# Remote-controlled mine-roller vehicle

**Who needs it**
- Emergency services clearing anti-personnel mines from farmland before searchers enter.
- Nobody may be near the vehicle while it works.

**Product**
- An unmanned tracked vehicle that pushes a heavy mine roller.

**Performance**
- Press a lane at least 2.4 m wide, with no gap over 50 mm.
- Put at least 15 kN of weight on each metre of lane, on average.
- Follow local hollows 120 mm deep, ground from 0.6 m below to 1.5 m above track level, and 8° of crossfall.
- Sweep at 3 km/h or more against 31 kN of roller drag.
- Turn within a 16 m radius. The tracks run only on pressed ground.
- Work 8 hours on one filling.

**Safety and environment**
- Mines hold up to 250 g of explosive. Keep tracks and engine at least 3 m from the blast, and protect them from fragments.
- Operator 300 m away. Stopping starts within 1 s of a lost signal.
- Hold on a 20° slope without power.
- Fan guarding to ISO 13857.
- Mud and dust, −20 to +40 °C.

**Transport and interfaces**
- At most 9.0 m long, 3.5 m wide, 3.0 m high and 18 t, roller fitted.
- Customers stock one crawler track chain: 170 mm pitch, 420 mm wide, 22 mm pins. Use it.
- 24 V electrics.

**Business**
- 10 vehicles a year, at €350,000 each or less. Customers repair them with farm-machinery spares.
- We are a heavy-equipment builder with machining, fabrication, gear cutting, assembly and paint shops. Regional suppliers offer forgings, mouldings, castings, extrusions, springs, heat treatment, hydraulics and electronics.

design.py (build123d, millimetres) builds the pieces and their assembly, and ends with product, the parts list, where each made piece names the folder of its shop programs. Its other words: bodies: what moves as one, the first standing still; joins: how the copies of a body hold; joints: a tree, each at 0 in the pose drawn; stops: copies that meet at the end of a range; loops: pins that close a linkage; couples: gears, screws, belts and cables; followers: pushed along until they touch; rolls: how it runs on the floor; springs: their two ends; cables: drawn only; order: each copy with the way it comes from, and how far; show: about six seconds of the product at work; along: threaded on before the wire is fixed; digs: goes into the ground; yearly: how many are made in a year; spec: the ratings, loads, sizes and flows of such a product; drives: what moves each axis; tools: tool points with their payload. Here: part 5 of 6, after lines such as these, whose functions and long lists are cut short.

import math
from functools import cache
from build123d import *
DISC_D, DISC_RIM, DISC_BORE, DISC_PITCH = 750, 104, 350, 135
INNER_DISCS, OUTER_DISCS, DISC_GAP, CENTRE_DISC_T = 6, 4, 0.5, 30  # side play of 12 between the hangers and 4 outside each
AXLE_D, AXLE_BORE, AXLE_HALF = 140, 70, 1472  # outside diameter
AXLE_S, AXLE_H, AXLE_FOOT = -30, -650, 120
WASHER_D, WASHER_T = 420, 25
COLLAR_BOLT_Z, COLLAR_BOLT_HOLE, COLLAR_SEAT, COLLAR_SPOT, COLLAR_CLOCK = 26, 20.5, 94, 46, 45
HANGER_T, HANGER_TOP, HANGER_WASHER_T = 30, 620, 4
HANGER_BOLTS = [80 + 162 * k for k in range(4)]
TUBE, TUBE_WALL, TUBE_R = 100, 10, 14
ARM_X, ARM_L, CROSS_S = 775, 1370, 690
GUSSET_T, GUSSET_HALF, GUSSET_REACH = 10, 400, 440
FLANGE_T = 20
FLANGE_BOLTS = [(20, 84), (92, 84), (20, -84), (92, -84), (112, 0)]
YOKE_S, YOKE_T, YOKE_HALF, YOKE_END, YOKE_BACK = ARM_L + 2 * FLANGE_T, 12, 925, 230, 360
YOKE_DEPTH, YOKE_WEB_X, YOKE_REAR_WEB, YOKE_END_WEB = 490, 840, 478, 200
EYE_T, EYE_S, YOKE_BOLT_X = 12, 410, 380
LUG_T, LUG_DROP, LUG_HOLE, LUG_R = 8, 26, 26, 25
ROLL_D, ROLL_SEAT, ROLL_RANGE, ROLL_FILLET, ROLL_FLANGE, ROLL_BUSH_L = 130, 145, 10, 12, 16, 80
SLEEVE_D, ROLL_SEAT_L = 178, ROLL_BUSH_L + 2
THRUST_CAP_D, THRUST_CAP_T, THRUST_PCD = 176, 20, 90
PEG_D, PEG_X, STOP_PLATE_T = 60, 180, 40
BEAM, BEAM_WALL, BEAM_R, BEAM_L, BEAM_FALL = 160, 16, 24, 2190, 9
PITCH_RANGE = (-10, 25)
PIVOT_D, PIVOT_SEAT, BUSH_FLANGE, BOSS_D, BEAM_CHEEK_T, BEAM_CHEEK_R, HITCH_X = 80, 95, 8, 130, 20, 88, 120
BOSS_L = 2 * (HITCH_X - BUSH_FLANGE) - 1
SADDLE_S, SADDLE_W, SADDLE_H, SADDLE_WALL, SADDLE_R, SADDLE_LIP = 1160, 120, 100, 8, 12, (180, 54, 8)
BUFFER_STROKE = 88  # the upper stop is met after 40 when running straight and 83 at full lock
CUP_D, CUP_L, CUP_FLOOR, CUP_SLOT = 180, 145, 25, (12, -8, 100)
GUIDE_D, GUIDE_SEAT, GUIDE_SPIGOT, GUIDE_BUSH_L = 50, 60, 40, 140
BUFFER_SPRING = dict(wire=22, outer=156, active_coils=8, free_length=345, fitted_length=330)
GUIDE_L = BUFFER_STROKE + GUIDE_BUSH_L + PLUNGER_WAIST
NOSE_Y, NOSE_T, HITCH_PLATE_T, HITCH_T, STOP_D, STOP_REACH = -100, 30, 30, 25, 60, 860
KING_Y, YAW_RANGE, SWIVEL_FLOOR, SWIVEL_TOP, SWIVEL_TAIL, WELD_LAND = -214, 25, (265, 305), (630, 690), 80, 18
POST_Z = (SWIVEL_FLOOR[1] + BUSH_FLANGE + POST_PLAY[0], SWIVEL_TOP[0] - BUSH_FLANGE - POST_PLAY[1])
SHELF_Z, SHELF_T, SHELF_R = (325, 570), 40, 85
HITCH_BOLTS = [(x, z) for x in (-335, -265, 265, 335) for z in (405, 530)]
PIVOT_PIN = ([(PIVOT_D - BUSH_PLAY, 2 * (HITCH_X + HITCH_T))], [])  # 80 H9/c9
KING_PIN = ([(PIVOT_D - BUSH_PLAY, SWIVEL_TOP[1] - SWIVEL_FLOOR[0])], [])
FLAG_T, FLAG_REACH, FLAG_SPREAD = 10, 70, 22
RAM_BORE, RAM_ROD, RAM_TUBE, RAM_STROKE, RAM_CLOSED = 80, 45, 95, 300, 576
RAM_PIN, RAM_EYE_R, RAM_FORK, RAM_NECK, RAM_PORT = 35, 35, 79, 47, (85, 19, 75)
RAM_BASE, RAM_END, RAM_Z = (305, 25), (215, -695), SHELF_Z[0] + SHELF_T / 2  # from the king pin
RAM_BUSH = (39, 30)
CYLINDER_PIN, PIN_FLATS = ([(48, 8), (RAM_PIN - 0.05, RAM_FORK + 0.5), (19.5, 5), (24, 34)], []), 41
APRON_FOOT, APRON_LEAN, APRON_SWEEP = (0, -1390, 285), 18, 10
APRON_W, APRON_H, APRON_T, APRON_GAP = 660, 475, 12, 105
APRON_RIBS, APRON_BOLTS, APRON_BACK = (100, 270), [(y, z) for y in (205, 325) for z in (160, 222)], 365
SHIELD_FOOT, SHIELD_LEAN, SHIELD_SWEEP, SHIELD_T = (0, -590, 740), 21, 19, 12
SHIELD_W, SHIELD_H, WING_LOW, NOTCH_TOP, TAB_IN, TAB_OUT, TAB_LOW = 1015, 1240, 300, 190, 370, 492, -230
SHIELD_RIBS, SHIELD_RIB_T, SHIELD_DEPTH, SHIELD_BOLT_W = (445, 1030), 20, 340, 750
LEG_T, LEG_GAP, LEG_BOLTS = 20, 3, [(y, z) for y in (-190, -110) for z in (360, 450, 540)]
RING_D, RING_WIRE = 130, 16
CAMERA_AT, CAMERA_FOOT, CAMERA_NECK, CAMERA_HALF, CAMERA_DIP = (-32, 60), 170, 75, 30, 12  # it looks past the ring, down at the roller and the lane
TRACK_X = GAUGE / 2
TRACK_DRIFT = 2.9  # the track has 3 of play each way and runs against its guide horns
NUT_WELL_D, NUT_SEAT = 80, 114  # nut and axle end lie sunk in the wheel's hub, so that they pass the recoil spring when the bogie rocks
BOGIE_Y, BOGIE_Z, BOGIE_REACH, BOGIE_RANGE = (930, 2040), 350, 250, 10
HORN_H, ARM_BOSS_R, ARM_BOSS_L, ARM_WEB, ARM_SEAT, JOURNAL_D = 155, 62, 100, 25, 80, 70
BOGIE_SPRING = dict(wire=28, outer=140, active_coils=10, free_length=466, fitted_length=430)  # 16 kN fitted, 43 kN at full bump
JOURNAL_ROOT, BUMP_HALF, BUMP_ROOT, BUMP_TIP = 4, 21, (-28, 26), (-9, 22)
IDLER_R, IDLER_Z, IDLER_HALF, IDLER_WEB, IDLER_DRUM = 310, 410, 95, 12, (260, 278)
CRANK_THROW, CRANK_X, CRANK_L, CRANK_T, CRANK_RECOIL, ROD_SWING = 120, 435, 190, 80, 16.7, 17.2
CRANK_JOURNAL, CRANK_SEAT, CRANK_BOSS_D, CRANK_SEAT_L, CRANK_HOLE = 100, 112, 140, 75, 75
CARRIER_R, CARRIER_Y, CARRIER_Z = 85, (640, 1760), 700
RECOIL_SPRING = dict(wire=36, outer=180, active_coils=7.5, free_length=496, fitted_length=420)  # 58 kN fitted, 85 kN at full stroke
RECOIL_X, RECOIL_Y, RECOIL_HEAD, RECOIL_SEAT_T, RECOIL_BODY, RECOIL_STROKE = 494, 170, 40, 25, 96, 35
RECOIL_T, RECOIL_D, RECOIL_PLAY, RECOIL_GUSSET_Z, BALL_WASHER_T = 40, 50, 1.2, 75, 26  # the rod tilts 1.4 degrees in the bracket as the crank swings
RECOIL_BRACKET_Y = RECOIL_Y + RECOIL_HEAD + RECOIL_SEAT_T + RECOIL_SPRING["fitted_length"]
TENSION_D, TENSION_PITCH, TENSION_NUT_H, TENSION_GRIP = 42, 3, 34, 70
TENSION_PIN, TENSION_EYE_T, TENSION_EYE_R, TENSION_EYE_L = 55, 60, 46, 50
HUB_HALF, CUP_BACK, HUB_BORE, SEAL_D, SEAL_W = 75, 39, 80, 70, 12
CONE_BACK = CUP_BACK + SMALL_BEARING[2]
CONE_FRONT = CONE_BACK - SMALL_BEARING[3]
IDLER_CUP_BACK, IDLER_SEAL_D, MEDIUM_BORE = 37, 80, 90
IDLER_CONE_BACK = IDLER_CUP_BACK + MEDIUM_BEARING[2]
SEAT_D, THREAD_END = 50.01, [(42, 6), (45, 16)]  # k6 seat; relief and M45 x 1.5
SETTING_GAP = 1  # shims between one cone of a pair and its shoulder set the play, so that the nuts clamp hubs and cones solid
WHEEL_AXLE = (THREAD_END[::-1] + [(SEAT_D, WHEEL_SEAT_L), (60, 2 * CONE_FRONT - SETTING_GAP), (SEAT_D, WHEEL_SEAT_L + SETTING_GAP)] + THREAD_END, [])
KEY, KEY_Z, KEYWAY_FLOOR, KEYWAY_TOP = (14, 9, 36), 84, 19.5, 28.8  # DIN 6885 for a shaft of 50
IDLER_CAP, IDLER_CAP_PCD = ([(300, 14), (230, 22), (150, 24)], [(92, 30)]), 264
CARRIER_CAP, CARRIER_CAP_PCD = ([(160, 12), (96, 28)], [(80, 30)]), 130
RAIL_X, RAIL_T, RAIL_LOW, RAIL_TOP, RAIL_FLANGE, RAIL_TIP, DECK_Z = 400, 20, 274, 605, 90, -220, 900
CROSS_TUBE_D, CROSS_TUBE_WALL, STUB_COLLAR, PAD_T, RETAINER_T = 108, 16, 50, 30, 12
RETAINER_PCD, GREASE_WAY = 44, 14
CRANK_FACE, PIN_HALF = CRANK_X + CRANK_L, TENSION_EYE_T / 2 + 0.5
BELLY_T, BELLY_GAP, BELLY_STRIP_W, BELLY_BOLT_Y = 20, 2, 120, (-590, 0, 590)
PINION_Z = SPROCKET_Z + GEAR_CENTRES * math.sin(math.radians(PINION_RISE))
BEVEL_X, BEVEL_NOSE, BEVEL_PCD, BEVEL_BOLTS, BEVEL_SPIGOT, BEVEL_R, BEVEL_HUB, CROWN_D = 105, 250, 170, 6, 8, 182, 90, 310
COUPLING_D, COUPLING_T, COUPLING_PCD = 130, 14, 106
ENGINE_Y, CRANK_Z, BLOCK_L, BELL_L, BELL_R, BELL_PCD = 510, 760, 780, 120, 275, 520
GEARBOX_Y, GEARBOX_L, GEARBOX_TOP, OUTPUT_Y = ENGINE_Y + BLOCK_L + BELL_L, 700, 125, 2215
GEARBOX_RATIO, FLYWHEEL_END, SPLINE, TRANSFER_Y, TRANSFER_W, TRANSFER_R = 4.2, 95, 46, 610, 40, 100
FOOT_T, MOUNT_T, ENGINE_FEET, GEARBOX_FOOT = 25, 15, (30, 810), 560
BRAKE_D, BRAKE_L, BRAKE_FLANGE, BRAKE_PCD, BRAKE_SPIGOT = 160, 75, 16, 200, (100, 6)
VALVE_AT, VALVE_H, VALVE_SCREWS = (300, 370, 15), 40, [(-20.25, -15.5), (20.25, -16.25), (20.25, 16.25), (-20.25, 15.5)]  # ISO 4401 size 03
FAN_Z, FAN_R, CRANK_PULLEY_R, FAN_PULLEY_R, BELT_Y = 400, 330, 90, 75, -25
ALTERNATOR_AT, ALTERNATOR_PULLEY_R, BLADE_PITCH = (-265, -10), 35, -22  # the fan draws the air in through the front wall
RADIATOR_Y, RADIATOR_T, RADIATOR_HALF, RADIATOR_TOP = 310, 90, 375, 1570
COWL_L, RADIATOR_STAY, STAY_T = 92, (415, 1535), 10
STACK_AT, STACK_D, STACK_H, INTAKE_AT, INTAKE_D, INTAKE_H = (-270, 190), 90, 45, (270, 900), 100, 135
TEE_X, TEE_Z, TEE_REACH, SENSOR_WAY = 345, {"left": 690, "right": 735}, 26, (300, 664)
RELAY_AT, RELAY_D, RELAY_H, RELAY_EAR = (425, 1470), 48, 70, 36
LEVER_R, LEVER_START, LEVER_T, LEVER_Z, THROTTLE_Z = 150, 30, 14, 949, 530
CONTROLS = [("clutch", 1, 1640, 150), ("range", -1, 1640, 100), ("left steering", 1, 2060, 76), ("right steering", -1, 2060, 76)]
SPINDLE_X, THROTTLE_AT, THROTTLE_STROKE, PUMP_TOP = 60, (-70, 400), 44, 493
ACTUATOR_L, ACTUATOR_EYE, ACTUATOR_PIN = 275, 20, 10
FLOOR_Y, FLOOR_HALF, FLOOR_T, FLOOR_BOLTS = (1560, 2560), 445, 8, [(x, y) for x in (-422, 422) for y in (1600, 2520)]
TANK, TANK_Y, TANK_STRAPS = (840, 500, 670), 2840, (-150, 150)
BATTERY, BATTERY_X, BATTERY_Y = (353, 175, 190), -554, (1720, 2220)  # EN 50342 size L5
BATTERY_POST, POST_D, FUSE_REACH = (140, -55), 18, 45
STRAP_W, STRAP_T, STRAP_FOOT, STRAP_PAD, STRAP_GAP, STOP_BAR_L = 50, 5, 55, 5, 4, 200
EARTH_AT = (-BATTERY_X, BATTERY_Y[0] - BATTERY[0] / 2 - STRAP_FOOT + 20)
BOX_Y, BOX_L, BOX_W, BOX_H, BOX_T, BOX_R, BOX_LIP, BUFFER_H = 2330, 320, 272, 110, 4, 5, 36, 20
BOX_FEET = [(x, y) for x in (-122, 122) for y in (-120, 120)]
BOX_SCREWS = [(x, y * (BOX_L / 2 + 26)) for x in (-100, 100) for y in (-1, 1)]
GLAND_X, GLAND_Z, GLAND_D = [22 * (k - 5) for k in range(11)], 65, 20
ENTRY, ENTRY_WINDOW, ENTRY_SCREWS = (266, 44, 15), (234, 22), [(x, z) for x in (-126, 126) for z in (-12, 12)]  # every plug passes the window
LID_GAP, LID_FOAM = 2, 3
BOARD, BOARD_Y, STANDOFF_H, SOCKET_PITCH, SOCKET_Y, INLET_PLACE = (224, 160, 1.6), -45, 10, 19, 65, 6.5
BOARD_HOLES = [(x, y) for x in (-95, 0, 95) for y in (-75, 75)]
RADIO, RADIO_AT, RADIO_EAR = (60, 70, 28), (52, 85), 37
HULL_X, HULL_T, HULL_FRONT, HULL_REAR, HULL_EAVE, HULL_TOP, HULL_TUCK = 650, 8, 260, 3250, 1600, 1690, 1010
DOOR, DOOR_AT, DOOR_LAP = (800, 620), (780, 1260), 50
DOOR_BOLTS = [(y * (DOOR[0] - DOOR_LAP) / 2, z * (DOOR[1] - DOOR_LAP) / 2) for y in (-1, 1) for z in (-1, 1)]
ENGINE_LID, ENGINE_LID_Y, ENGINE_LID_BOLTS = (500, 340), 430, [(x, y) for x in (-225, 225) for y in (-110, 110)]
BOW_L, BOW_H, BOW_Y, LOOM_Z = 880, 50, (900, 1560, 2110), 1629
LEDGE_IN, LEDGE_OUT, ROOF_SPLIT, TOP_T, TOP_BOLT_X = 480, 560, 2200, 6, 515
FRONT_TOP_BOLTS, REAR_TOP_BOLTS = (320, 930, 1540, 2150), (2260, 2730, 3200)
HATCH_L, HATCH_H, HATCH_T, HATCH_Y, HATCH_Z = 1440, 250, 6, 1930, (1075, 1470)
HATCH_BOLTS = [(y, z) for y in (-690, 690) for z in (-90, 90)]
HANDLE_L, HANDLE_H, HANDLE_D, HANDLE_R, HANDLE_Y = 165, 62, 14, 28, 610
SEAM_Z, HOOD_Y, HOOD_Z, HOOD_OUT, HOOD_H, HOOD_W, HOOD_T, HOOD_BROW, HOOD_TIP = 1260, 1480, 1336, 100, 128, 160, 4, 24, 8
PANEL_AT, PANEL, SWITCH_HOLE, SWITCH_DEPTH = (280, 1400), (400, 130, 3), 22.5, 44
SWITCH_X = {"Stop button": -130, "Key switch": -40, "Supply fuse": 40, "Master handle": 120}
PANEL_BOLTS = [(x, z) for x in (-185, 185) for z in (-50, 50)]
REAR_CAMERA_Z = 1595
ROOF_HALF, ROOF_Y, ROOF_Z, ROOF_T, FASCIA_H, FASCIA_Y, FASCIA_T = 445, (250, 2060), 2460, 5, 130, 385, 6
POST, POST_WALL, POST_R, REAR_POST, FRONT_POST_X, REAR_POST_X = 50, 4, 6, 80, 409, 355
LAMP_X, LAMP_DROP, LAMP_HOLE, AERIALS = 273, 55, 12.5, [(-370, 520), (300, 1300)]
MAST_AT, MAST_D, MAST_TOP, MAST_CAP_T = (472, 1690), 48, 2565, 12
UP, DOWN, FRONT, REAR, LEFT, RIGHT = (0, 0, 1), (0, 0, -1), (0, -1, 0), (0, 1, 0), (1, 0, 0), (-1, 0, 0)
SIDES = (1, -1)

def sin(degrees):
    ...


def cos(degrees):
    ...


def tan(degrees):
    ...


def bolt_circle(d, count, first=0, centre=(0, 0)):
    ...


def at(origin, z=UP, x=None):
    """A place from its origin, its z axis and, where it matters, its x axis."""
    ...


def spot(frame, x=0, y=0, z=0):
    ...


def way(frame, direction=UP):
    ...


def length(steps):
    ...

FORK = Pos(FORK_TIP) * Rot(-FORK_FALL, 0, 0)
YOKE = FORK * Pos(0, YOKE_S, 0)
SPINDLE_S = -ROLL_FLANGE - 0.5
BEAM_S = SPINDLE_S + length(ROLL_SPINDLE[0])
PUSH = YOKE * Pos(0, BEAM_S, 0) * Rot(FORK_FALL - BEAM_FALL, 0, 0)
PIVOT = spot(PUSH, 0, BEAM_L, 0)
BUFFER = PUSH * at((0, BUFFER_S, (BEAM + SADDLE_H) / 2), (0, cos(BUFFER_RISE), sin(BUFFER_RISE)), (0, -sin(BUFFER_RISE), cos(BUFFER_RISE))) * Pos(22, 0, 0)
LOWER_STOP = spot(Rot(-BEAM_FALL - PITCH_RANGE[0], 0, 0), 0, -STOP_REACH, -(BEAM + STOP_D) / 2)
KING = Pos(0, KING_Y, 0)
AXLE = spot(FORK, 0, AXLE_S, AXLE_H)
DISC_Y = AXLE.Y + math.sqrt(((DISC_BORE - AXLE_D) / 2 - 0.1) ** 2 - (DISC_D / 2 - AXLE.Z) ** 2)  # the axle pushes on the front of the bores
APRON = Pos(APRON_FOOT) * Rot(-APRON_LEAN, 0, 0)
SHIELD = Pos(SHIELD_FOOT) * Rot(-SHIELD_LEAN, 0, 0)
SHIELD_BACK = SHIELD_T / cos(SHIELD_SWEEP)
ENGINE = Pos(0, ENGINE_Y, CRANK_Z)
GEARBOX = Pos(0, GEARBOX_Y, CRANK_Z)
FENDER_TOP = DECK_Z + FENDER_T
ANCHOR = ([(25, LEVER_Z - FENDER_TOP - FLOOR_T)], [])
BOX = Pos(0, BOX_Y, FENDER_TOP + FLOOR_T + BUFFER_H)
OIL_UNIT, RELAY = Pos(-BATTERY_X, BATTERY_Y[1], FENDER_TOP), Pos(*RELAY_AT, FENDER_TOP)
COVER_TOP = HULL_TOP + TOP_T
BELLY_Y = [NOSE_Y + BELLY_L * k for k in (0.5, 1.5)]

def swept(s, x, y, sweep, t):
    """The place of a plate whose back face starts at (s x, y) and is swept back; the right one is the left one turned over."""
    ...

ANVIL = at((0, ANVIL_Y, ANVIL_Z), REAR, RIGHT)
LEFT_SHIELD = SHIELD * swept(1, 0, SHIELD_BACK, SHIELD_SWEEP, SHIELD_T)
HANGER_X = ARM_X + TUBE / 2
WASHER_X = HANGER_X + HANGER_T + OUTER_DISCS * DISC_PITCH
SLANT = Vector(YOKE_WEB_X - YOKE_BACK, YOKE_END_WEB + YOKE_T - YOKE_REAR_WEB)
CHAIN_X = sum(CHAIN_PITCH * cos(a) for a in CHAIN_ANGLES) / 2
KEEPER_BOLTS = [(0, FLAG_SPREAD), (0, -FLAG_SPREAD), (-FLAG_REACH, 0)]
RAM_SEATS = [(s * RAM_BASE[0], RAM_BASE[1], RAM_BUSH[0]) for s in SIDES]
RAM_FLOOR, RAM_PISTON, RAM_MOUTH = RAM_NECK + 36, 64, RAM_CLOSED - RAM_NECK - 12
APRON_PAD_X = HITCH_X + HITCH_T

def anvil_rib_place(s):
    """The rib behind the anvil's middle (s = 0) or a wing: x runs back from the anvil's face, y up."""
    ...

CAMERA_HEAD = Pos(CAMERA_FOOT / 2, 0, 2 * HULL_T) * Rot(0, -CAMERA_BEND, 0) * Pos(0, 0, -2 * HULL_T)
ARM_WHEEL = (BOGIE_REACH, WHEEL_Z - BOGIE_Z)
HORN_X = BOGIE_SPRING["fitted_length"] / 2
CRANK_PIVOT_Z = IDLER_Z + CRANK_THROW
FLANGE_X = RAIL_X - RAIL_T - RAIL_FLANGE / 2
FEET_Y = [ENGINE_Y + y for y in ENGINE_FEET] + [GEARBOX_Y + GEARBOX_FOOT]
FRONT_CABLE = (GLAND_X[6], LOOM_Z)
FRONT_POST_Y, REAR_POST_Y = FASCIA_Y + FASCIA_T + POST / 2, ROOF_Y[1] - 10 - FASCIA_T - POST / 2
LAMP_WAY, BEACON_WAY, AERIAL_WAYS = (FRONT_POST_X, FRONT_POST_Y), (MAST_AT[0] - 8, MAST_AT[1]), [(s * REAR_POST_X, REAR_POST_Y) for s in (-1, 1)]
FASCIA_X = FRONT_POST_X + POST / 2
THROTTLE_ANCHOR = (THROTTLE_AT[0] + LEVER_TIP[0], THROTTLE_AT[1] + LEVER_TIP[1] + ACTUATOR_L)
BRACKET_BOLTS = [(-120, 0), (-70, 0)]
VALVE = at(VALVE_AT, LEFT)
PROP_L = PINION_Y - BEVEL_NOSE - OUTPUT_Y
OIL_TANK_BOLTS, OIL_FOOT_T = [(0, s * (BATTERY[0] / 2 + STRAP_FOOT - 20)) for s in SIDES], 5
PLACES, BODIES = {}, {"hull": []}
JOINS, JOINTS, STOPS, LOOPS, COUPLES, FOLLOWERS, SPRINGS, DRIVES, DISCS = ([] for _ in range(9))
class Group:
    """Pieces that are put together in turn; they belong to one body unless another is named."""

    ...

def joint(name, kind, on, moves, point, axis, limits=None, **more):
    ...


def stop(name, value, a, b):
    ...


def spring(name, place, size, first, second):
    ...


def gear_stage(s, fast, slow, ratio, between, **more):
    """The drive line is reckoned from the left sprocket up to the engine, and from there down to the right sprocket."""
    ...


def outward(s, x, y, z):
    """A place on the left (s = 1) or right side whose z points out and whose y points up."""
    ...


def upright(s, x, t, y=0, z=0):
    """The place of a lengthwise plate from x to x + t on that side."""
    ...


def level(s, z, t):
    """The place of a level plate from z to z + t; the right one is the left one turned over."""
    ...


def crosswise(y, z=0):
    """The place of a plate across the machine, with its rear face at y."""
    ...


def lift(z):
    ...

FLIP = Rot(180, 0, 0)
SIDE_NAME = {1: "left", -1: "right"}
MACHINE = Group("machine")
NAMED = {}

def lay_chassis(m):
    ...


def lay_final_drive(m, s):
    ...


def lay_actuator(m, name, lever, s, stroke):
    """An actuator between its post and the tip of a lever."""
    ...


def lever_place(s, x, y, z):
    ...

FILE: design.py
def lay_power(m):
    g = Group("power pack")
    crank, fan = ENGINE * at((0, 0, 0), REAR), ENGINE * at((0, 0, FAN_Z), REAR)
    alternator = ENGINE * at((ALTERNATOR_AT[0], 0, ALTERNATOR_AT[1]), REAR)
    throttle = ENGINE * lever_place(1, *THROTTLE_AT, THROTTLE_Z)
    g.step([g.copy("Engine", ENGINE), g.copy("Crankshaft", crank, "crankshaft"), g.copy("Fan", fan, "fan"), g.copy("Silencer", ENGINE),
            g.copy("Air cleaner", ENGINE), g.copy("Alternator pulley", alternator, "alternator"), g.copy("Throttle lever", throttle, "throttle lever")], UP)
    g.put("Fan belt", ENGINE * crosswise(BELT_Y), "wound")
    levers = [lever_place(s, s * SPINDLE_X, y, LEVER_Z) for _, s, y, _ in CONTROLS]
    outputs = [g.copy("Gearbox output", at((s * BEVEL_X, GEARBOX_Y + GEARBOX_L, PINION_Z), FRONT), f"{SIDE_NAME[s]} propeller shaft") for s in SIDES]
    intake = g.copy("Gearbox input", GEARBOX * at((0, 0, 0), REAR), "crankshaft")
    g.step([g.copy("Gearbox", GEARBOX), intake] + outputs + [g.copy("Gearbox lever", place, f"{c[0]} lever") for c, place in zip(CONTROLS, levers)], REAR)
    for point in bolt_circle(BELL_PCD, 6):
        g.bolts(12, 35, GEARBOX * at((0, 16, 0), REAR), [point])
    for s in SIDES:
        face = at((s * BEVEL_X, GEARBOX_Y + GEARBOX_L, PINION_Z), REAR)
        g.step([g.copy("Parking brake", face), g.copy("Brake shaft", at((s * BEVEL_X, OUTPUT_Y, PINION_Z), FRONT), f"{SIDE_NAME[s]} propeller shaft")], REAR)
        g.bolts(12, 35, face * lift(BRAKE_FLANGE), bolt_circle(BRAKE_PCD, 4, 45))
    g.put("Brake valve", GEARBOX * VALVE)
    g.cap_screws(5, 50, GEARBOX * VALVE * lift(VALVE_H), VALVE_SCREWS)
    feet = [(s * FLANGE_X, y) for s in SIDES for y in FEET_Y]
    radiator_feet = [(s * FLANGE_X, RADIATOR_Y) for s in SIDES]
    m.several("Engine mount", lift(RAIL_TOP), feet + radiator_feet)
    m.put("Radiator", Pos(0, RADIATOR_Y, CRANK_Z), travel=1100)
    m.bolts(16, 60, lift(RAIL_TOP + MOUNT_T + FOOT_T), radiator_feet, then=[[0, 160, 0], [0, 0, 1100]])
    stays = [(s * RADIATOR_STAY[0], RADIATOR_STAY[1]) for s in SIDES]
    m.step([m.copy("Engine mount", crosswise(HULL_FRONT + MOUNT_T) * Pos(x, z, 0)) for x, z in stays], UP, 200)
    m.bolts(16, 60, crosswise(HULL_FRONT - HULL_T), stays)
    m.nuts(16, at((0, HULL_FRONT + MOUNT_T + STAY_T, 0), REAR, RIGHT), stays)
    m.fit(g, [[0, 40, 0], [0, 0, 1300]])
    for s in SIDES:
        m.bolts(16, 60, lift(RAIL_TOP + MOUNT_T + FOOT_T), [(s * FLANGE_X, y) for y in FEET_Y], then=[[0, 0, 300], [110 * s, 0, 0], [0, 0, 800]])
    for s in SIDES:
        body, place = f"{SIDE_NAME[s]} propeller shaft", at((s * BEVEL_X, OUTPUT_Y, PINION_Z), REAR)
        m.put("Propeller shaft", place, [[30 * s, 0, 0], [0, 0, 1200]], body=body)
        for end in (place, place * lift(PROP_L) * FLIP):
            for k in SIDES:
                m.bolts(10, 25, end * lift(12), [p for p in bolt_circle(COUPLING_PCD, 4, 45) if k * p[0] > 0], body, [[30 * k, 0, 0], [0, 0, 1200]])
    joint("engine", "hinge", "hull", "crankshaft", spot(crank), REAR)
    joint("fan", "hinge", "hull", "fan", spot(fan), REAR)
    joint("alternator", "hinge", "hull", "alternator", spot(alternator), REAR)
    for s, output in zip(SIDES, outputs):
        gear_stage(s, "engine", f"{SIDE_NAME[s]} propeller shaft", -GEARBOX_RATIO, [intake, output], unit=True)
    # Each steering clutch slips at 900 N m: 60 % of its cardan shaft's rating, 3960 of the bevel box's 5000 N m, and 18 kN m at the sprocket, where the track slips at 16.
    # The engine drives each sprocket with 8 kN m rated and 16 peak, a steering lever eases, then opens, the clutch on its side and brakes it, and the parking brakes hold both;
    DRIVES.append({"joint": "left sprocket", "by": ["Engine-1", "Crankshaft-1"], "rated": 16000, "peak": 32000, "speed": 149, "brake": True})
    for name, pulley in (("fan", "Fan-1"), ("alternator", "Alternator pulley-1")):
        COUPLES.append({"follows": name, "drive": "engine", "between": [pulley, "Crankshaft-1"], "belt": "Fan belt-1"})

    g = Group("control floor")
    floor = g.put("Control floor", lift(FENDER_TOP))
    for lever in levers:
        g.put("Actuator post", Pos(spot(lever, LEVER_R, 0, -length(ANCHOR[0])) + Vector(0, ACTUATOR_L, 0)), weld=floor)
    m.fit(g, UP, 900)
    m.bolts(12, 20, lift(FENDER_TOP + FLOOR_T), FLOOR_BOLTS)
    g = Group("throttle bracket")
    place = ENGINE * Pos(*THROTTLE_ANCHOR, PUMP_TOP)
    g.put("Actuator post", place * lift(FLOOR_T), weld=g.put("Throttle bracket", place))
    m.fit(g, UP, 500)
    m.bolts(10, 25, place * lift(FLOOR_T), BRACKET_BOLTS)
    for (name, s, _, stroke), lever in zip(CONTROLS, levers):
        lay_actuator(m, name, lever, s, stroke)
    lay_actuator(m, "throttle", throttle, 1, THROTTLE_STROKE)


PANEL_FACE = at((PANEL_AT[0], HULL_REAR + HULL_T, PANEL_AT[1]), REAR, LEFT)


def lay_strap(m, piece, place, size, path):
    """The strap is bolted down solid, and squeezes its two pads by a fifth."""
    g = Group(f"{piece.lower()} {len(PLACES.get(piece, [])) + 1}")
    band = g.put(piece, place)
    for s in SIDES:
        g.put("Strap pad", place * Pos(s * (size[0] / 2 - 28), 0, size[2] + STRAP_GAP), DOWN, 50, glue=band)
    m.fit(g, path)
    m.bolts(10, 16, place * lift(STRAP_T), [(s * (size[0] / 2 + STRAP_FOOT - 20), 0) for s in SIDES], then=path)


def lay_electrics(m):
    g = Group("control box")
    inside = BOX * lift(BOX_T)
    tray = g.put("Control box", BOX)
    for s in SIDES:
        g.put("Control box side", BOX * upright(s, BOX_W / 2, BOX_T), (s, 0, 0), weld=tray)
    for s in SIDES:
        wall = BOX * at((0, s * (BOX_L / 2 + BOX_T), GLAND_Z), (0, s, 0), LEFT)
        g.put("Cable entry", wall)
        g.cap_screws(4, 20, wall * lift(ENTRY[2]), ENTRY_SCREWS)
    m.several("Rubber buffer", BOX * lift(-BUFFER_H), BOX_FEET)
    m.fit(g, UP, 800)
    m.nuts(6, inside, BOX_FEET)
    board = inside * Pos(0, BOARD_Y, STANDOFF_H)
    m.several("Standoff", board * lift(-STANDOFF_H), BOARD_HOLES)
    m.put("Controller board", board)
    m.cap_screws(3, 6, board * lift(BOARD[2]), BOARD_HOLES)
    for s, piece in ((-1, "Command receiver"), (1, "Video transmitter")):
        place = inside * Pos(s * RADIO_AT[0], RADIO_AT[1], 0)
        m.put(piece, place)
        m.cap_screws(4, 6, place * lift(2), [(RADIO_EAR, 0), (-RADIO_EAR, 0)])
    m.several("Lid spacer", BOX * lift(BOX_H), BOX_SCREWS)
    g, place = Group("control box lid"), BOX * lift(BOX_H + LID_GAP)
    g.put("Lid seal", place, DOWN, glue=g.put("Control box lid", place))
    m.fit(g, UP)
    m.cap_screws(4, 10, place * lift(BOX_T), BOX_SCREWS)

    for y in BATTERY_Y:
        place, path = at((BATTERY_X, y, FENDER_TOP), UP, REAR), [[0, 0, 260], [0, 60, 0], [300, 0, 0], [0, 0, 600]]
        m.put("Battery", place, path)
        lay_strap(m, "Battery strap", place, BATTERY, path)
    m.put("Main fuse", place * Pos(*BATTERY_POST, BATTERY[2]), travel=40, clamp="Battery-2")
    path = [[0, 0, 200], [-200, 0, 0], [0, 0, 650]]
    m.bolts(10, 12, lift(FENDER_TOP), [EARTH_AT], then=path)
    m.put("Starter relay", RELAY, travel=800)
    m.bolts(8, 12, RELAY * lift(2), [(0, s * RELAY_EAR) for s in SIDES])
    m.put("Oil tank", OIL_UNIT, path)
    m.bolts(10, 16, OIL_UNIT * lift(OIL_FOOT_T), OIL_TANK_BOLTS, then=path)
    m.several("Bulkhead tee", crosswise(HULL_FRONT - HULL_T), [(TEE_X, z) for z in TEE_Z.values()])
    m.put("Fuel tank", Pos(0, TANK_Y, FENDER_TOP), travel=800)
    for y in TANK_STRAPS:
        lay_strap(m, "Tank strap", Pos(0, TANK_Y + y, FENDER_TOP), TANK, [[0, 0, 800]])

    g = Group("switch panel")
    g.put("Switch panel", PANEL_FACE)
    for (piece, x), behind in zip(SWITCH_X.items(), ("Stop contacts", "Key contacts", "Panel nut", "Master switch")):
        g.put(piece, PANEL_FACE * Pos(x, 0, PANEL[2]))
        g.put(behind, PANEL_FACE * Pos(x, 0, 0) * FLIP)
    m.fit(g, REAR, 100)
    m.bolts(8, 12, PANEL_FACE * lift(PANEL[2]), PANEL_BOLTS)
    for place, reach in [(at((0, HULL_REAR + HULL_T, REAR_CAMERA_Z), REAR), 20)] + [(outward(s, HULL_X, HOOD_Y, HOOD_Z - 40), 200) for s in SIDES]:
        m.put("Camera", place)
        m.put("Camera nut", place * lift(-HULL_T) * FLIP, [list(way(place, DOWN) * reach), [0, 0, 500]])
    m.put("Cable gland", at((FRONT_CABLE[0], HULL_FRONT, LOOM_Z), REAR), travel=20)
    m.several("Cable gland", crosswise(HULL_FRONT - HULL_T), [SENSOR_WAY])


def lay_kept_pin(m, piece, face, long):
    """A pin of the swivel, which its keeper holds in and stops from turning."""
    m.put(piece, face * FLIP, way(face), long + 10, "swivel")
    m.put("Pin keeper", face, body="swivel")
    m.bolts(10, 25, face * lift(FLAG_T), KEEPER_BOLTS, "swivel")


def lay_cylinder_pin(m, point, body):
    head = Pos(point) * lift(RAM_FORK / 2 + CYLINDER_PIN[0][0][1]) * FLIP
    shoulder = head * lift(length(CYLINDER_PIN[0][:2]))
    m.put("Cylinder pin", head, [[0, 0, 130], [0, -20, 0], [0, 0, 400]], body=body)
    m.put("Hanger washer", shoulder, travel=50, body=body)
    m.nuts(24, shoulder * lift(HANGER_WASHER_T), body=body)


BARRELS = {1: "Sensor barrel", -1: "Cylinder barrel"}


def lay_cylinder(m, s):
    """A steering cylinder, hung on its ear of the lower shelf."""
    name, (base, end) = f"{SIDE_NAME[s]} cylinder", (spot(KING, s * x, y, RAM_Z) for x, y in (RAM_BASE, RAM_END))
    place, out = at(base, UP, end - base), (end - base).length - RAM_CLOSED
    parts = [m.copy(BARRELS[s], place, name), m.copy("Cylinder rod", place * Pos(out, 0, 0), f"{name} rod")]
    m.step(parts, way(place, LEFT))
    lay_cylinder_pin(m, base, name)
    joint(f"{name} swing", "hinge", "hull", name, base, UP)
    joint(name, "slide", name, f"{name} rod", spot(place, RAM_MOUTH - 20, 0, 0), way(place, LEFT))
    LOOPS.append({"between": [f"{name} rod", "swivel"], "at": list(end), "axis": list(UP)})
    return parts


def lay_hitch(m):
    g = Group("hitch")
    plate = g.put("Hitch plate", crosswise(NOSE_Y))
    shelves = [g.put(piece, KING * lift(z), FRONT, weld=plate) for piece, z in zip(("Lower shelf", "Upper shelf"), SHELF_Z)]
    post = g.put("King post", KING * lift(POST_Z[0]), travel=320, weld=shelves)
    g.put("Pivot bush", KING * lift(POST_Z[0] - BUSH_FLANGE), DOWN, press=post)
    g.put("Pivot bush", KING * lift(POST_Z[1] + BUSH_FLANGE) * FLIP, UP, press=post)
    g.put("Grease nipple", KING * at((BOSS_D / 2, 0, sum(POST_Z) / 2), LEFT), travel=20)
    for x, y, _ in RAM_SEATS:
        g.put("Cylinder bush", KING * Pos(x, y, RAM_Z - RAM_BUSH[1] / 2), travel=50, press=shelves[0])
    m.fit(g, FRONT)
    m.bolts(24, 60, crosswise(NOSE_Y - HITCH_PLATE_T), HITCH_BOLTS)
    cylinders = [lay_cylinder(m, s) for s in SIDES]

    g = Group("swivel", "swivel")
    floor = g.put("Swivel floor", KING * lift(SWIVEL_FLOOR[0]))
    cheeks = [g.put("Hitch cheek", upright(s, HITCH_X, HITCH_T, PIVOT.Y, PIVOT.Z), (s, 0, 0), weld=floor) for s in SIDES]
    NAMED["pitch stops"] = [g.put("Pitch stop", at(PIVOT + LOWER_STOP, LEFT), travel=320, weld=cheeks), g.put("Swivel top", KING * lift(sum(SWIVEL_TOP) / 2), weld=cheeks)]
    for s, cheek in zip(SIDES, cheeks):
        eye = KING * Pos(s * RAM_END[0], RAM_END[1], 0)
        arm = g.put("Steering arm", eye * level(s, SHELF_Z[0], SHELF_T), (s, 0, 0), weld=cheek)
        g.put("Cylinder bush", eye * lift(RAM_Z - RAM_BUSH[1] / 2), travel=50, press=arm)
        stop("frame yaw", s * YAW_RANGE, cheek, shelves[1])
    lay_push_beam(g)
    m.fit(g, FRONT, 850)
    lay_kept_pin(m, "King pin", KING * at((0, 0, SWIVEL_TOP[1]), UP, REAR), length(KING_PIN[0]))
    for s in SIDES:
        lay_cylinder_pin(m, spot(KING, s * RAM_END[0], RAM_END[1], RAM_Z), f"{SIDE_NAME[s]} cylinder rod")
    joint("frame yaw", "hinge", "hull", "swivel", spot(KING, 0, 0, sum(POST_Z) / 2), UP, (-YAW_RANGE, YAW_RANGE))
    # At 160 bar one cylinder pushes with 80 kN and the other pulls with 55; the pump's 20 L/min swing the frame from lock to lock in 6.5 s.
    # The controller lets the inner track's clutch slip as the frame swings, so that both tracks pull while the carrier follows the roller round
    DRIVES.append({"joint": "frame yaw", "by": cylinders[0], "rated": 35000, "peak": 35000, "speed": 7.5, "brake": True})

def lay_push_beam(m):
    g = Group("push beam", "push beam")
    beam = g.put("Push beam", PUSH * at((0, 0, 0), REAR, UP))
    forward = way(FORK, FRONT)
    end = g.put("Beam end plate", YOKE * crosswise(BEAM_S), weld=beam)
    spindle = YOKE * at((0, SPINDLE_S, 0), REAR, UP)
    g.put("Roll spindle", spindle, forward, weld=end)
    NAMED["pegs"] = [g.put("Roll stop", YOKE * at((s * PEG_X, BEAM_S, 0), FRONT), weld=end) for s in SIDES]
    sides = [g.put("Beam cheek", PUSH * upright(s, BEAM / 2, BEAM_CHEEK_T, BEAM_L), (s, 0, 0), weld=beam) for s in SIDES]
    hub = g.put("Pivot boss", at(PIVOT - Vector(BOSS_L / 2, 0, 0), LEFT, UP), travel=250, weld=sides)
    saddle = g.put("Buffer saddle", PUSH * at((0, SADDLE_S, (BEAM + SADDLE_H) / 2), REAR, UP), way(PUSH), weld=beam)
    g.put("Saddle lip", PUSH * Pos(0, SADDLE_S, BEAM / 2 + SADDLE_H), weld=saddle)
    socket, seat = Group("buffer cup", "push beam"), BUFFER * lift(CUP_FLOOR)
    cup = socket.put("Buffer cup", BUFFER * lift(CUP_L) * FLIP, way(BUFFER), weld=saddle)
    socket.put("Buffer guide", seat * lift(GUIDE_L) * FLIP, way(BUFFER), weld=cup)
    g.fit(socket, way(BUFFER), 150)
    for s in SIDES:
        g.put("Pivot bush", outward(s, BOSS_L / 2 + BUSH_FLANGE, PIVOT.Y, PIVOT.Z) * FLIP, (s, 0, 0), press=hub)
    g.put("Grease nipple", Pos(PIVOT) * lift(BOSS_D / 2))
    spring(g.put("Buffer spring", seat, travel=250), seat, BUFFER_SPRING, "push beam", "buffer plunger")
    slider = Group("buffer plunger", "buffer plunger")
    plunger = slider.put("Buffer plunger", seat * lift(BUFFER_STROKE))
    slider.put("Buffer bush", seat * lift(BUFFER_STROKE), way(BUFFER, DOWN), press=plunger)
    g.fit(slider, way(BUFFER))
    washer = g.put("Stop washer", seat * lift(GUIDE_L), travel=200)
    g.cap_screws(20, 35, seat * lift(GUIDE_L + 4))
    m.fit(g, way(PUSH, FRONT), 1100)
    lay_kept_pin(m, "Pivot pin", outward(1, HITCH_X + HITCH_T, PIVOT.Y, PIVOT.Z), length(PIVOT_PIN[0]))

    joint("frame pitch", "hinge", "swivel", "push beam", PIVOT, RIGHT, PITCH_RANGE, holds_by="load")
    joint("buffer", "slide", "push beam", "buffer plunger", spot(seat, 0, 0, BUFFER_STROKE + GUIDE_BUSH_L / 2), way(BUFFER, DOWN), (0, BUFFER_STROKE))
    for value, bar in zip(PITCH_RANGE, NAMED["pitch stops"]):
        stop("frame pitch", value, beam, bar)
    stop("buffer", 0, plunger, washer)
    stop("buffer", BUFFER_STROKE, plunger, cup)
    FOLLOWERS.append({"joint": "buffer", "between": [plunger, "Buffer anvil-1"], "toward": -1})


def lay_aprons(m):
    for s in SIDES:
        g = Group(f"{SIDE_NAME[s]} apron", "swivel")
        pad = g.put("Apron pad", APRON * upright(s, APRON_PAD_X, APRON_T))
        ribs = [g.put("Apron rib", APRON * level(s, z, APRON_T), (s, 0, 0), weld=pad) for z in APRON_RIBS]
        g.put("Apron", APRON * swept(s, APRON_GAP, APRON_T, APRON_SWEEP, APRON_T), way(APRON, FRONT), weld=ribs)
        m.fit(g, (s, 0, 0), 100)
        m.bolts(16, 35, APRON * outward(s, APRON_PAD_X + APRON_T, 0, 0), [(s * y, z) for y, z in APRON_BOLTS], "swivel")


CAMERA_BRACKET = SHIELD * at((*CAMERA_AT, SHIELD_RIBS[1] + SHIELD_RIB_T + CAMERA_FOOT / 2), FRONT, UP)
FRONT_CAMERA = CAMERA_BRACKET * CAMERA_HEAD * Pos(CAMERA_NECK, 0, HULL_T)


def lay_shield(m):
    g = Group("shield")
    forward = way(SHIELD, FRONT)
    rib = g.put("Shield rib", SHIELD * lift(SHIELD_RIBS[0]))
    legs = [g.put("Shield leg", upright(s, RAIL_X + LEG_GAP, LEG_T), way(SHIELD, REAR), weld=rib) for s in SIDES]
    ribs = [rib, g.put("Shield rib", SHIELD * lift(SHIELD_RIBS[1]), forward, weld=legs)]
    g.put("Camera bracket", CAMERA_BRACKET, way(SHIELD), weld=ribs[1])
    halves = {}
    for s in SIDES:
        place = SHIELD * swept(s, 0, SHIELD_BACK, SHIELD_SWEEP, SHIELD_T)
        halves[s] = g.put("Shield half", place, forward, weld=ribs)
        g.bolts(10, 25, place * Pos(SHIELD_BOLT_W, SHIELD_RIBS[0] + SHIELD_RIB_T / 2, 0) * (lift(SHIELD_T) if s > 0 else FLIP))
        g.put("Lifting eye", place * Pos(SHIELD_W, SHIELD_H - 85, 0) * Rot(0, 0, -90), way(place, LEFT), weld=halves[s])
    JOINS.append([*halves.values(), "weld"])
    g.put("Shield ring", LEFT_SHIELD * Pos(RING_D / 2 - 10, SHIELD_H - 20, SHIELD_T + RING_WIRE / 2), weld=halves[1])
    anvil = Group("buffer anvil")
    face = anvil.put("Buffer anvil", ANVIL)
    for s in (0, 1, -1):
        place = anvil_rib_place(s)
        anvil.put("Anvil wing rib" if s else "Anvil centre rib", place, way(place, LEFT), 30, weld=[face] + ([halves[-s]] if s else list(halves.values())))
    g.fit(anvil, FRONT)
    g.put("Camera", FRONT_CAMERA)
    g.put("Camera nut", FRONT_CAMERA * lift(-HULL_T) * FLIP, travel=20)
    m.fit(g, UP, 1500)
    for s in SIDES:
        m.put("Leg shim", upright(s, RAIL_X, LEG_GAP), DOWN, 310)
        m.bolts(16, 45, outward(s, RAIL_X + LEG_GAP + LEG_T, 0, 0), [(s * y, z) for y, z in LEG_BOLTS])


def lay_bogie_arm(name, place, wheels):
    g = Group(name, name)
    arm = g.put("Bogie arm", place)
    g.put("Arm bush", place * lift(0.5 + JOURNAL_ROOT), press=arm)
    hub = place * Pos(*ARM_WHEEL, 0)
    _, cone = g.bearing("Small", hub * FLIP * lift(CUP_BACK), name, wheels, arm)
    axle = g.put("Wheel axle", hub * lift(-length(WHEEL_AXLE[0]) / 2), travel=260, body=wheels, press=cone)
    g.put("Axle shims", hub * lift(CONE_FRONT - SETTING_GAP), body=wheels)
    g.bearing("Small", hub * lift(CUP_BACK), name, wheels, arm, axle)
    for end in sorted((hub, hub * FLIP), key=lambda end: abs(spot(end, 0, 0, 1).X)):
        g.put("Wheel key", end * at((KEYWAY_FLOOR, 0, KEY_Z), LEFT), [list(way(end, LEFT) * 10), list(way(end) * 70)], body=wheels)
        g.put("Wheel seal", end * lift(HUB_HALF - 1) * FLIP, way(end), press=arm)
        wheel = g.put("Road wheel", end, body=wheels)
        g.put("Axle nut", end * lift(NUT_SEAT), body=wheels)
    g.put("Grease nipple", hub * at((ARM_BOSS_R + 2, 0, 0), LEFT), travel=20)
    return g, wheel, spot(hub)


FREE_HUBS = {"Idler": ("Medium", IDLER_CUP_BACK, IDLER_CONE_BACK, "Idler seal", "Idler nut"), "Carrier roller": ("Small", CUP_BACK, CONE_BACK, "Wheel seal", "Axle nut")}


def lay_free_wheel(m, name, piece, on, hub, seat, cap, pcd, count, d, long):
    """An idler or a carrier roller on its fixed spindle."""
    size, cup_back, cone_back, seal, nut = FREE_HUBS[piece]
    g = Group(name, name)
    wheel = g.put(piece, hub * lift(seat))
    for end in (hub, hub * FLIP):
        g.bearing(size, end * lift(cup_back), name, on, wheel)
    g.put(seal, hub * lift(1 - HUB_HALF), way(hub, DOWN), press=wheel)
    m.fit(g, way(hub), 200)
    m.put(nut, hub * lift(cone_back), body=on)
    m.put(cap[0], hub * lift(HUB_HALF), body=name)
    m.bolts(d, long, hub * lift(HUB_HALF + cap[1][0][0][1]), bolt_circle(pcd, count), name)
    m.put("Grease nipple", hub * lift(HUB_HALF + length(cap[1][0])), travel=20, body=name)
    joint(name, "hinge", on, name, spot(hub), LEFT)
    return wheel


def lay_running_gear(m, s):
    side, out, on_track = SIDE_NAME[s], (s, 0, 0), []
    track = m.copy("Track", at((s * (TRACK_X + TRACK_DRIFT), 0, 0), LEFT, REAR))

    def retain(x, y, z, piece="Retainer"):
        m.put(piece, outward(s, x, y, z), travel=40)
        m.bolts(12, 30, outward(s, x + RETAINER_T, y, z), bolt_circle(RETAINER_PCD, 3, 90))
        m.put("Grease nipple", outward(s, x + RETAINER_T, y, z), travel=20)

    crank, rod = f"{side} idler crank", f"{side} recoil rod"
    line = at((s * RECOIL_X, RECOIL_Y, IDLER_Z), REAR)
    g = Group(rod, rod)
    eye = g.put("Tension eye", upright(s, RECOIL_X - TENSION_EYE_T / 2, TENSION_EYE_T, 0, IDLER_Z))
    g.put("Tension screw", line * lift(TENSION_EYE_L - RECOIL_Y), weld=eye)
    for k in (2, 1):  # jam nut and adjusting nut
        g.put("Tension nut", line * lift(-k * TENSION_NUT_H), travel=220)
    plunger = g.put("Recoil rod", line)
    g.put("Recoil seat", line * lift(RECOIL_HEAD), travel=620)
    seat = line * lift(RECOIL_HEAD + RECOIL_SEAT_T)
    spring(g.put("Recoil spring", seat, travel=600), seat, RECOIL_SPRING, rod, "hull")
    m.fit(g, [[0, -155, 0], [300 * s, 0, 0]])
    behind = at((s * RECOIL_X, RECOIL_BRACKET_Y + RECOIL_T, IDLER_Z), REAR)
    washer = m.put("Ball washer", behind, [[0, 116, 0], [300 * s, 0, 0]], body=rod)
    for back in (0, TENSION_NUT_H):  # the nut that holds the spring's preload, and its jam nut
        m.put("Tension nut", behind * lift(BALL_WASHER_T + back), [[0, 90 - back, 0], [300 * s, 0, 0]], body=rod)
    g = Group(crank, crank)
    place, pin = outward(s, CRANK_X, 0, CRANK_PIVOT_Z), outward(s, RECOIL_X - PIN_HALF, 0, IDLER_Z)
    hub = g.put("Crank boss", place)
    arm = g.put("Idler crank", place * lift(CRANK_L - CRANK_T), DOWN, weld=hub)
    g.put("Idler spindle", pin * lift(-length(THREAD_END)), travel=200, weld=arm)
    g.put("Crank bush", place * lift(JOURNAL_ROOT), way(place, DOWN), press=hub)
    g.put("Crank bush", place * lift(CRANK_L - CRANK_SEAT_L), press=hub)
    m.fit(g, out, 200)
    m.put("Axle nut", pin * FLIP, [[-24 * s, 0, 0], [0, 0, -200]], body=crank)
    retain(CRANK_FACE + 0.5, 0, CRANK_PIVOT_Z, "Crank retainer")
    # A stone in the track pushes the idler back against the recoil spring; the tension nuts move this range by 30 degrees forward and 15 back
    joint(crank, "hinge", "hull", crank, spot(place, 0, 0, CRANK_L / 2), LEFT, (0, CRANK_RECOIL))
    joint(rod, "hinge", crank, rod, (s * RECOIL_X, 0, IDLER_Z), LEFT, (-ROD_SWING, 0))
    LOOPS.append({"between": [rod, "hull"], "type": "slot", "at": list(spot(behind, 0, 0, -RECOIL_T / 2)), "axis": list(LEFT), "along": list(REAR)})
    stop(crank, CRANK_RECOIL, plunger, NAMED["recoil bracket", s])
    stop(crank, 0, washer, NAMED["recoil bracket", s])
    name = f"{side} idler"
    on_track.append((name, lay_free_wheel(m, name, "Idler", crank, outward(s, TRACK_X, 0, IDLER_Z), 0, ("Idler cap", IDLER_CAP), IDLER_CAP_PCD, 6, 12, 30)))

    for y, end in zip(BOGIE_Y, ("front", "rear")):
        name = f"{side} {end} bogie"
        bogie, pivot = Group(name), (s * TRACK_X, y, BOGIE_Z)
        inner, outer = f"{name} inner arm", f"{name} outer arm"
        for k, body in ((-s, inner), (s, outer)):
            wheels = f"{name} {'trailing' if k > 0 else 'leading'} wheels"
            g, wheel, centre = lay_bogie_arm(body, at(pivot, (k, 0, 0), (0, k, 0)), wheels)
            joint(body, "hinge", "hull", body, Vector(pivot) + Vector(k * ARM_BOSS_L / 2, 0, 0), (k, 0, 0), (-BOGIE_RANGE, BOGIE_RANGE))
            FOLLOWERS.append({"joint": body, "between": [wheel, track], "toward": -1})
            joint(wheels, "hinge", body, wheels, centre, LEFT)
            on_track.append((wheels, wheel))
            bogie.fit(g, (0, k, 0), 200)
            if body == inner:
                seat = at((s * TRACK_X, y + k * HORN_X, BOGIE_Z + HORN_H), (0, -k, 0))
                spring(bogie.put("Bogie spring", seat), seat, BOGIE_SPRING, inner, outer)
        for body in (inner, outer):
            stop(body, -BOGIE_RANGE, *[copy for copy in bogie.copies if copy.startswith("Bogie arm")])
        m.fit(bogie, out)
        retain(TRACK_X + ARM_BOSS_L + 1, y, BOGIE_Z)
    for y, end in zip(CARRIER_Y, ("front", "rear")):
        name, hub = f"{side} {end} carrier roller", outward(s, TRACK_X, y, CARRIER_Z)
        on_track.append((name, lay_free_wheel(m, name, "Carrier roller", "hull", hub, -HUB_HALF, ("Carrier cap", CARRIER_CAP), CARRIER_CAP_PCD, 3, 10, 25)))

    m.step([track], "wound")
    for name, wheel in on_track:
        COUPLES.append({"follows": name, "drive": f"{side} sprocket", "between": [wheel, NAMED["sprocket", s]], "belt": track})


def lay_covers(m):
    for y in BELLY_Y:
        under = Pos(0, y, RAIL_LOW) * FLIP
        m.put("Belly plate", under, travel=100)
        m.bolts(16, 40, under * lift(BELLY_T), [(s * FLANGE_X, dy) for s in SIDES for dy in BELLY_BOLT_Y])
    for s in SIDES:
        g, place = Group(f"{SIDE_NAME[s]} engine door"), outward(s, HULL_X, *DOOR_AT)
        g.put("Handle", place * lift(HULL_T) * Rot(0, 0, 90), weld=g.put("Engine door", place))
        m.fit(g, (s, 0, 0))
        m.bolts(12, 30, place * lift(HULL_T), DOOR_BOLTS)
        for z, row, rise in zip(HATCH_Z, ("lower", "upper"), (0, 25)):
            g, place = Group(f"{SIDE_NAME[s]} {row} hatch"), outward(s, HULL_X, HATCH_Y, z)
            hatch = g.put("Hatch", place)
            for k in SIDES:
                g.put("Handle", place * Pos(k * HANDLE_Y, rise, HATCH_T) * Rot(0, 0, 90), weld=hatch)
            if row == "lower":
                g.put("Lashing tab", place * at((s * 260, 10 - HATCH_H / 2, HATCH_T), RIGHT, UP), (s, 0, 0), weld=hatch)
            m.fit(g, (s, 0, 0))
            m.bolts(12, 25, place * lift(HATCH_T), HATCH_BOLTS)

    g = Group("rear cover")
    cover = g.put("Rear top cover", lift(HULL_TOP))
    for s in SIDES:
        g.put("Handle", Pos(s * 400, HULL_REAR - 130, COVER_TOP), weld=cover)
    m.fit(g, UP, 100)
    m.bolts(12, 20, lift(COVER_TOP), [(s * TOP_BOLT_X, y) for s in SIDES for y in REAR_TOP_BOLTS])

    g = Group("canopy")
    cover = g.put("Front top cover", lift(HULL_TOP))
    front = [g.put("Front post", Pos(s * FRONT_POST_X, FRONT_POST_Y, COVER_TOP), weld=cover) for s in SIDES]
    rear = [g.put("Rear post", Pos(s * REAR_POST_X, REAR_POST_Y, COVER_TOP), weld=cover) for s in SIDES]
    ends = [g.put("Front fascia", crosswise(FASCIA_Y + FASCIA_T, ROOF_Z), weld=front), g.put("Rear fascia", crosswise(ROOF_Y[1] - 10, ROOF_Z), REAR, weld=rear)]
    sides = [g.put("Side fascia", upright(s, FASCIA_X, FASCIA_T, 0, ROOF_Z), (s, 0, 0), weld=ends + [post]) for s, post in zip(SIDES, front)]
    g.put("Roof", lift(ROOF_Z), weld=ends + sides)
    mast = g.put("Beacon mast", Pos(*MAST_AT, COVER_TOP), weld=cover)
    g.put("Mast cap", Pos(*MAST_AT, MAST_TOP), weld=mast)
    g.put("Mast stay", Pos(*MAST_AT, ROOF_Z - 30), DOWN, weld=[mast, sides[0]])
    for y in BOW_Y:
        g.put("Cable bow", Pos(0, y, HULL_TOP) * FLIP, weld=cover)
    g.weld_nuts(Pos(0, ENGINE_LID_Y, HULL_TOP), ENGINE_LID_BOLTS, cover)
    g.several("Cable gland", lift(HULL_TOP) * FLIP, [(x, -y) for x, y in (LAMP_WAY, BEACON_WAY, *AERIAL_WAYS)])
    g.put("Beacon", Pos(*MAST_AT, MAST_TOP + MAST_CAP_T))
    g.several("Aerial", lift(ROOF_Z + ROOF_T), AERIALS)
    g.several("Stem nut", lift(ROOF_Z) * FLIP, [(x, -y) for x, y in AERIALS], 200, then=[[1000, 0, 0]])
    for s, piece in ((1, "White lamp"), (-1, "Amber lamp")):
        g.put(piece, crosswise(FASCIA_Y, ROOF_Z - LAMP_DROP) * Pos(s * LAMP_X, 0, 0))
        g.put("Stem nut", at((s * LAMP_X, FASCIA_Y + FASCIA_T, ROOF_Z - LAMP_DROP), REAR))
    m.fit(g, UP)
    m.put("Tail pipe", Pos(STACK_AT[0], ENGINE_Y + STACK_AT[1], COVER_TOP + STACK_H), clamp="Silencer-1")
    m.put("Engine lid", Pos(0, ENGINE_LID_Y, COVER_TOP))
    m.bolts(12, 25, Pos(0, ENGINE_LID_Y, COVER_TOP + TOP_T), ENGINE_LID_BOLTS)
    m.bolts(12, 20, lift(COVER_TOP), [(s * TOP_BOLT_X, y) for s in SIDES for y in FRONT_TOP_BOLTS])
    m.put("Intake hood", Pos(INTAKE_AT[0], ENGINE_Y + INTAKE_AT[1], COVER_TOP + INTAKE_H - 50), clamp="Air cleaner-1")


def lay_fork(m):
    g = Group("yoke", "fork")
    up, down, forward, back = (way(FORK, d) for d in (UP, DOWN, FRONT, REAR))
    axis = YOKE * at((0, 0, 0), REAR, UP)
    sleeve = g.put("Roll sleeve", axis)
    tops, windows, lugs = {}, {}, []
    for s in SIDES:
        out = (s, 0, 0)
        bottom = g.put("Yoke plate", YOKE * level(s, -TUBE / 2 - YOKE_T, YOKE_T), down, weld=sleeve)
        webs = [g.put(piece, YOKE * at((0, y, 0), REAR, out), out, weld=[sleeve, bottom]) for piece, y in (("Yoke front web", 0), ("Yoke rear web", YOKE_REAR_WEB))]
        webs.append(g.put("Yoke end web", YOKE * upright(s, YOKE_WEB_X - YOKE_T, YOKE_T, YOKE_T), up, weld=[bottom, webs[0]]))
        webs.append(g.put("Yoke slant web", YOKE * at((s * YOKE_BACK, YOKE_REAR_WEB, 0), (-s * SLANT.Y, SLANT.X, 0), (s * SLANT.X, SLANT.Y, 0)), up, weld=bottom))
        g.put("Yoke spacer", YOKE * Pos(s * YOKE_BOLT_X, EYE_S, -TUBE / 2), weld=bottom)
        tops[s] = g.put("Yoke plate", YOKE * level(s, TUBE / 2, YOKE_T), up, weld=webs + [sleeve])
        windows[s] = g.put("Roll stop plate", YOKE * at((s * PEG_X, YOKE_DEPTH, 0), REAR, out), weld=[webs[1], bottom, tops[s]])
        g.put("Joint flange", YOKE * at((s * ARM_X, -FLANGE_T, 0), REAR, out), forward, weld=[webs[0], bottom, tops[s]])
        g.put("Lifting eye", YOKE * upright(s, CHAIN_X - EYE_T / 2, EYE_T, EYE_S, TUBE / 2 + YOKE_T), up, weld=tops[s])
        lugs.append(g.put("Chain lug", YOKE * upright(s, CHAIN_X - LUG_T / 2, LUG_T, EYE_S, -TUBE / 2 - YOKE_T - LUG_DROP), down, weld=bottom))
    ties, half, row = YOKE * Pos(0, EYE_S, 0), TUBE / 2 + YOKE_T, [(s * YOKE_BOLT_X, 0) for s in SIDES]
    g.bolts(24, 180, ties * FLIP * lift(half), row)
    g.several("Hanger washer", ties * lift(half), row)
    g.nuts(24, ties * lift(half + HANGER_WASHER_T), row)
    g.put("Roll bush", axis * lift(-ROLL_FLANGE), forward, press=sleeve)
    g.put("Roll bush", axis * lift(YOKE_DEPTH + ROLL_FLANGE) * FLIP, back, press=sleeve)
    g.put("Grease nipple", YOKE * Pos(0, YOKE_DEPTH / 2, SLEEVE_D / 2))
    m.fit(g, forward, 550)
    m.put("Thrust cap", axis * lift(SPINDLE_S) * FLIP, body="push beam")
    m.bolts(16, 45, axis * lift(SPINDLE_S - THRUST_CAP_T) * FLIP, bolt_circle(THRUST_PCD, 3), "push beam")
    eye = spot(YOKE, 0, EYE_S, -TUBE / 2 - YOKE_T - LUG_DROP)
    m.put("Chain", crosswise(eye.Y, eye.Z - LUG_HOLE / 2 + 2), "threaded", body="fork", linked=lugs)
    joint("frame roll", "hinge", "push beam", "fork", spot(axis), back, (-ROLL_RANGE, ROLL_RANGE), holds_by="load")
    for s, peg in zip(SIDES, NAMED["pegs"]):
        stop("frame roll", s * ROLL_RANGE, windows[s], peg)

    g = Group("fork", "fork")
    cross = g.put("Cross member", FORK * at((0, CROSS_S, 0), LEFT))
    g.put("Fork eye", FORK * upright(1, -EYE_T / 2, EYE_T, CROSS_S), travel=760, weld=cross)
    for s in SIDES:
        out = (s, 0, 0)
        arm = g.put("Fork arm", FORK * at((s * ARM_X, 0, 0), REAR, LEFT), out, weld=cross)
        flange = g.put("Joint flange", FORK * at((s * ARM_X, ARM_L, 0), REAR, out), weld=arm)
        g.put("Flange rib", FORK * at((s * HANGER_X, ARM_L, 0), out, (0, 0, s)), weld=[arm, flange])
        for z, come in ((TUBE / 2, up), (-TUBE / 2 - GUSSET_T, down)):
            g.put("Gusset", FORK * at((s * ARM_X, CROSS_S, z), UP, (0, s, 0)), come, weld=[arm, cross])
    m.fit(g, forward)
    for s in SIDES:
        flange_bolts = [(s * (ARM_X + x), z) for x, z in FLANGE_BOLTS]
        m.bolts(16, 65, YOKE * at((0, 0, 0), REAR, LEFT), flange_bolts, "fork")
        m.nuts(16, FORK * crosswise(ARM_L), flange_bolts, "fork")


def lay_roller(m):
    g = Group("roller", "fork")
    clock = (0, -cos(COLLAR_CLOCK), -sin(COLLAR_CLOCK))
    g.put("Roller axle", at(AXLE, LEFT, clock))

    def disc(piece, x, facing):
        name = f"disc {len(DISCS) + 1}"
        g.put(piece, at((x, DISC_Y, DISC_D / 2), (facing, 0, 0), DOWN), (math.copysign(1, x), 0, 0), AXLE_HALF + DISC_PITCH - abs(x), name)
        joint(name, "hinge", "fork", name, (x, DISC_Y, DISC_D / 2), LEFT, slack=True)
        DISCS.append(name)

    disc("Centre disc", -CENTRE_DISC_T / 2, 1)
    for s in SIDES:
        out = (s, 0, 0)
        for k in range(INNER_DISCS)[::-1]:
            disc("Disc", s * (HANGER_X - DISC_GAP - k * DISC_PITCH), -s)
        hanger = FORK * upright(s, HANGER_X, HANGER_T)
        g.put("Hanger", hanger, out, 700)
        under = hanger * at((AXLE_S, AXLE_H, HANGER_T / 2), FRONT, UP) * Rot(0, 0, 30)
        g.jam_nut(16, under * lift(AXLE_FOOT))
        g.bolts(16, 70, under * lift(AXLE_D / 2 + 70))
        for k in range(OUTER_DISCS):
            disc("Disc", s * (HANGER_X + HANGER_T + DISC_GAP + k * DISC_PITCH), s)
        end, place = Group(f"{SIDE_NAME[s]} collar", "fork"), at((s * WASHER_X, AXLE.Y, AXLE.Z), out, clock)
        end.put("End collar", place * lift(WASHER_T), weld=end.put("End washer", place))
        g.fit(end, out, 120)
        g.bolts(20, 220, place * at((-COLLAR_SEAT, 0, WASHER_T + COLLAR_BOLT_Z), RIGHT))
        g.nuts(20, place * at((COLLAR_SEAT, 0, WASHER_T + COLLAR_BOLT_Z), LEFT))
    m.fit(g, way(FORK, FRONT), 700)
    NAMED["roller"] = g.copies
    for s in SIDES:
        for y in HANGER_BOLTS[::-1]:
            m.put("Crush sleeve", FORK * at((s * ARM_X, y, 0), LEFT), way(FORK, FRONT), y + 30, "fork")
        row = [(s * y, 0) for y in HANGER_BOLTS]
        m.bolts(24, 180, FORK * outward(s, ARM_X - TUBE / 2, 0, 0) * FLIP, row, "fork")
        m.several("Hanger washer", FORK * outward(s, HANGER_X + HANGER_T, 0, 0), row, body="fork")
        m.nuts(24, FORK * outward(s, HANGER_X + HANGER_T + HANGER_WASHER_T, 0, 0), row, "fork")


lay_chassis(MACHINE)
for side in SIDES:
    lay_final_drive(MACHINE, side)
lay_power(MACHINE)
lay_electrics(MACHINE)
lay_hitch(MACHINE)
lay_aprons(MACHINE)
lay_shield(MACHINE)
for side in SIDES:
    lay_running_gear(MACHINE, side)
lay_covers(MACHINE)
lay_fork(MACHINE)
lay_roller(MACHINE)


# ======================================================================== Cables and hoses
def cable(d, corners, end_body="hull", finish="black rubber", carried=False):
    """A cable along straight runs, with bends of a little over three diameters; the last bend may be carried by the body that it ends on."""
    points = [Vector(p) for p in corners]
    ways = [(b - a).normalized() for a, b in zip(points, points[1:])]
    through = [["hull", list(points[0]), list(ways[0])]]
    for p, a, b in zip(points[1:], ways, ways[1:]):
        cut, body = 3.6 * d * tan(a.get_angle(b) / 2), end_body if carried and p is points[-2] else "hull"
        through += [[body, list(p - a * cut), list(a)], [body, list(p + b * cut), list(b)]]
    return {"d": d, "finish": finish, "through": through + [[end_body, list(points[-1]), list(ways[-1])]]}


BOX_Z = spot(BOX).Z
TERMINAL_Z, RADIO_TOP = BOX_Z + BOX_T + STANDOFF_H + BOARD[2], BOX_Z + BOX_T + RADIO[2]


def board_socket(end, k, z=TERMINAL_Z):
    return SOCKET_PITCH * (k - 5), BOX_Y + BOARD_Y + end * SOCKET_Y, z


def inlet_pole(s):
    x, y, z = board_socket(1, INLET_PLACE)
    return x + 3.6 * s, y, z


def from_box(end, k, z, start=None):
    """From a socket of the board, or from start, through grommet k of the box's front (-1) or rear (1) end, and up to z."""
    x, high, start = GLAND_X[k], BOX_Z + GLAND_Z, start or board_socket(end, k)
    inside = [start, (*start[:2], high)] + ([(x, BOX_Y + end * (BOX_L / 2 - 12), high)] if abs(x - start[0]) > 0.1 else [])
    return inside + [(x, BOX_Y + end * (BOX_L / 2 + 70), high), (x, BOX_Y + end * (BOX_L / 2 + 70), z)]


def to_actuator(end, k, z, name, index):
    top = spot(PLACES["Actuator housing"][index], 34, 0, 72)
    return cable(6, from_box(end, k, z) + [(top.X, top.Y, z), top], f"{name} actuator")


def to_switch(name, z, dx=0, dz=0):
    x, y = PANEL_AT[0] + SWITCH_X[name] + dx, HULL_REAR + HULL_T - SWITCH_DEPTH
    return [(x, y - 70, z), (x, y - 70, PANEL_AT[1] + dz), (x, y, PANEL_AT[1] + dz)]


def up_post(x, y, z, top):
    return [(x, y, z), (x, y, top)]
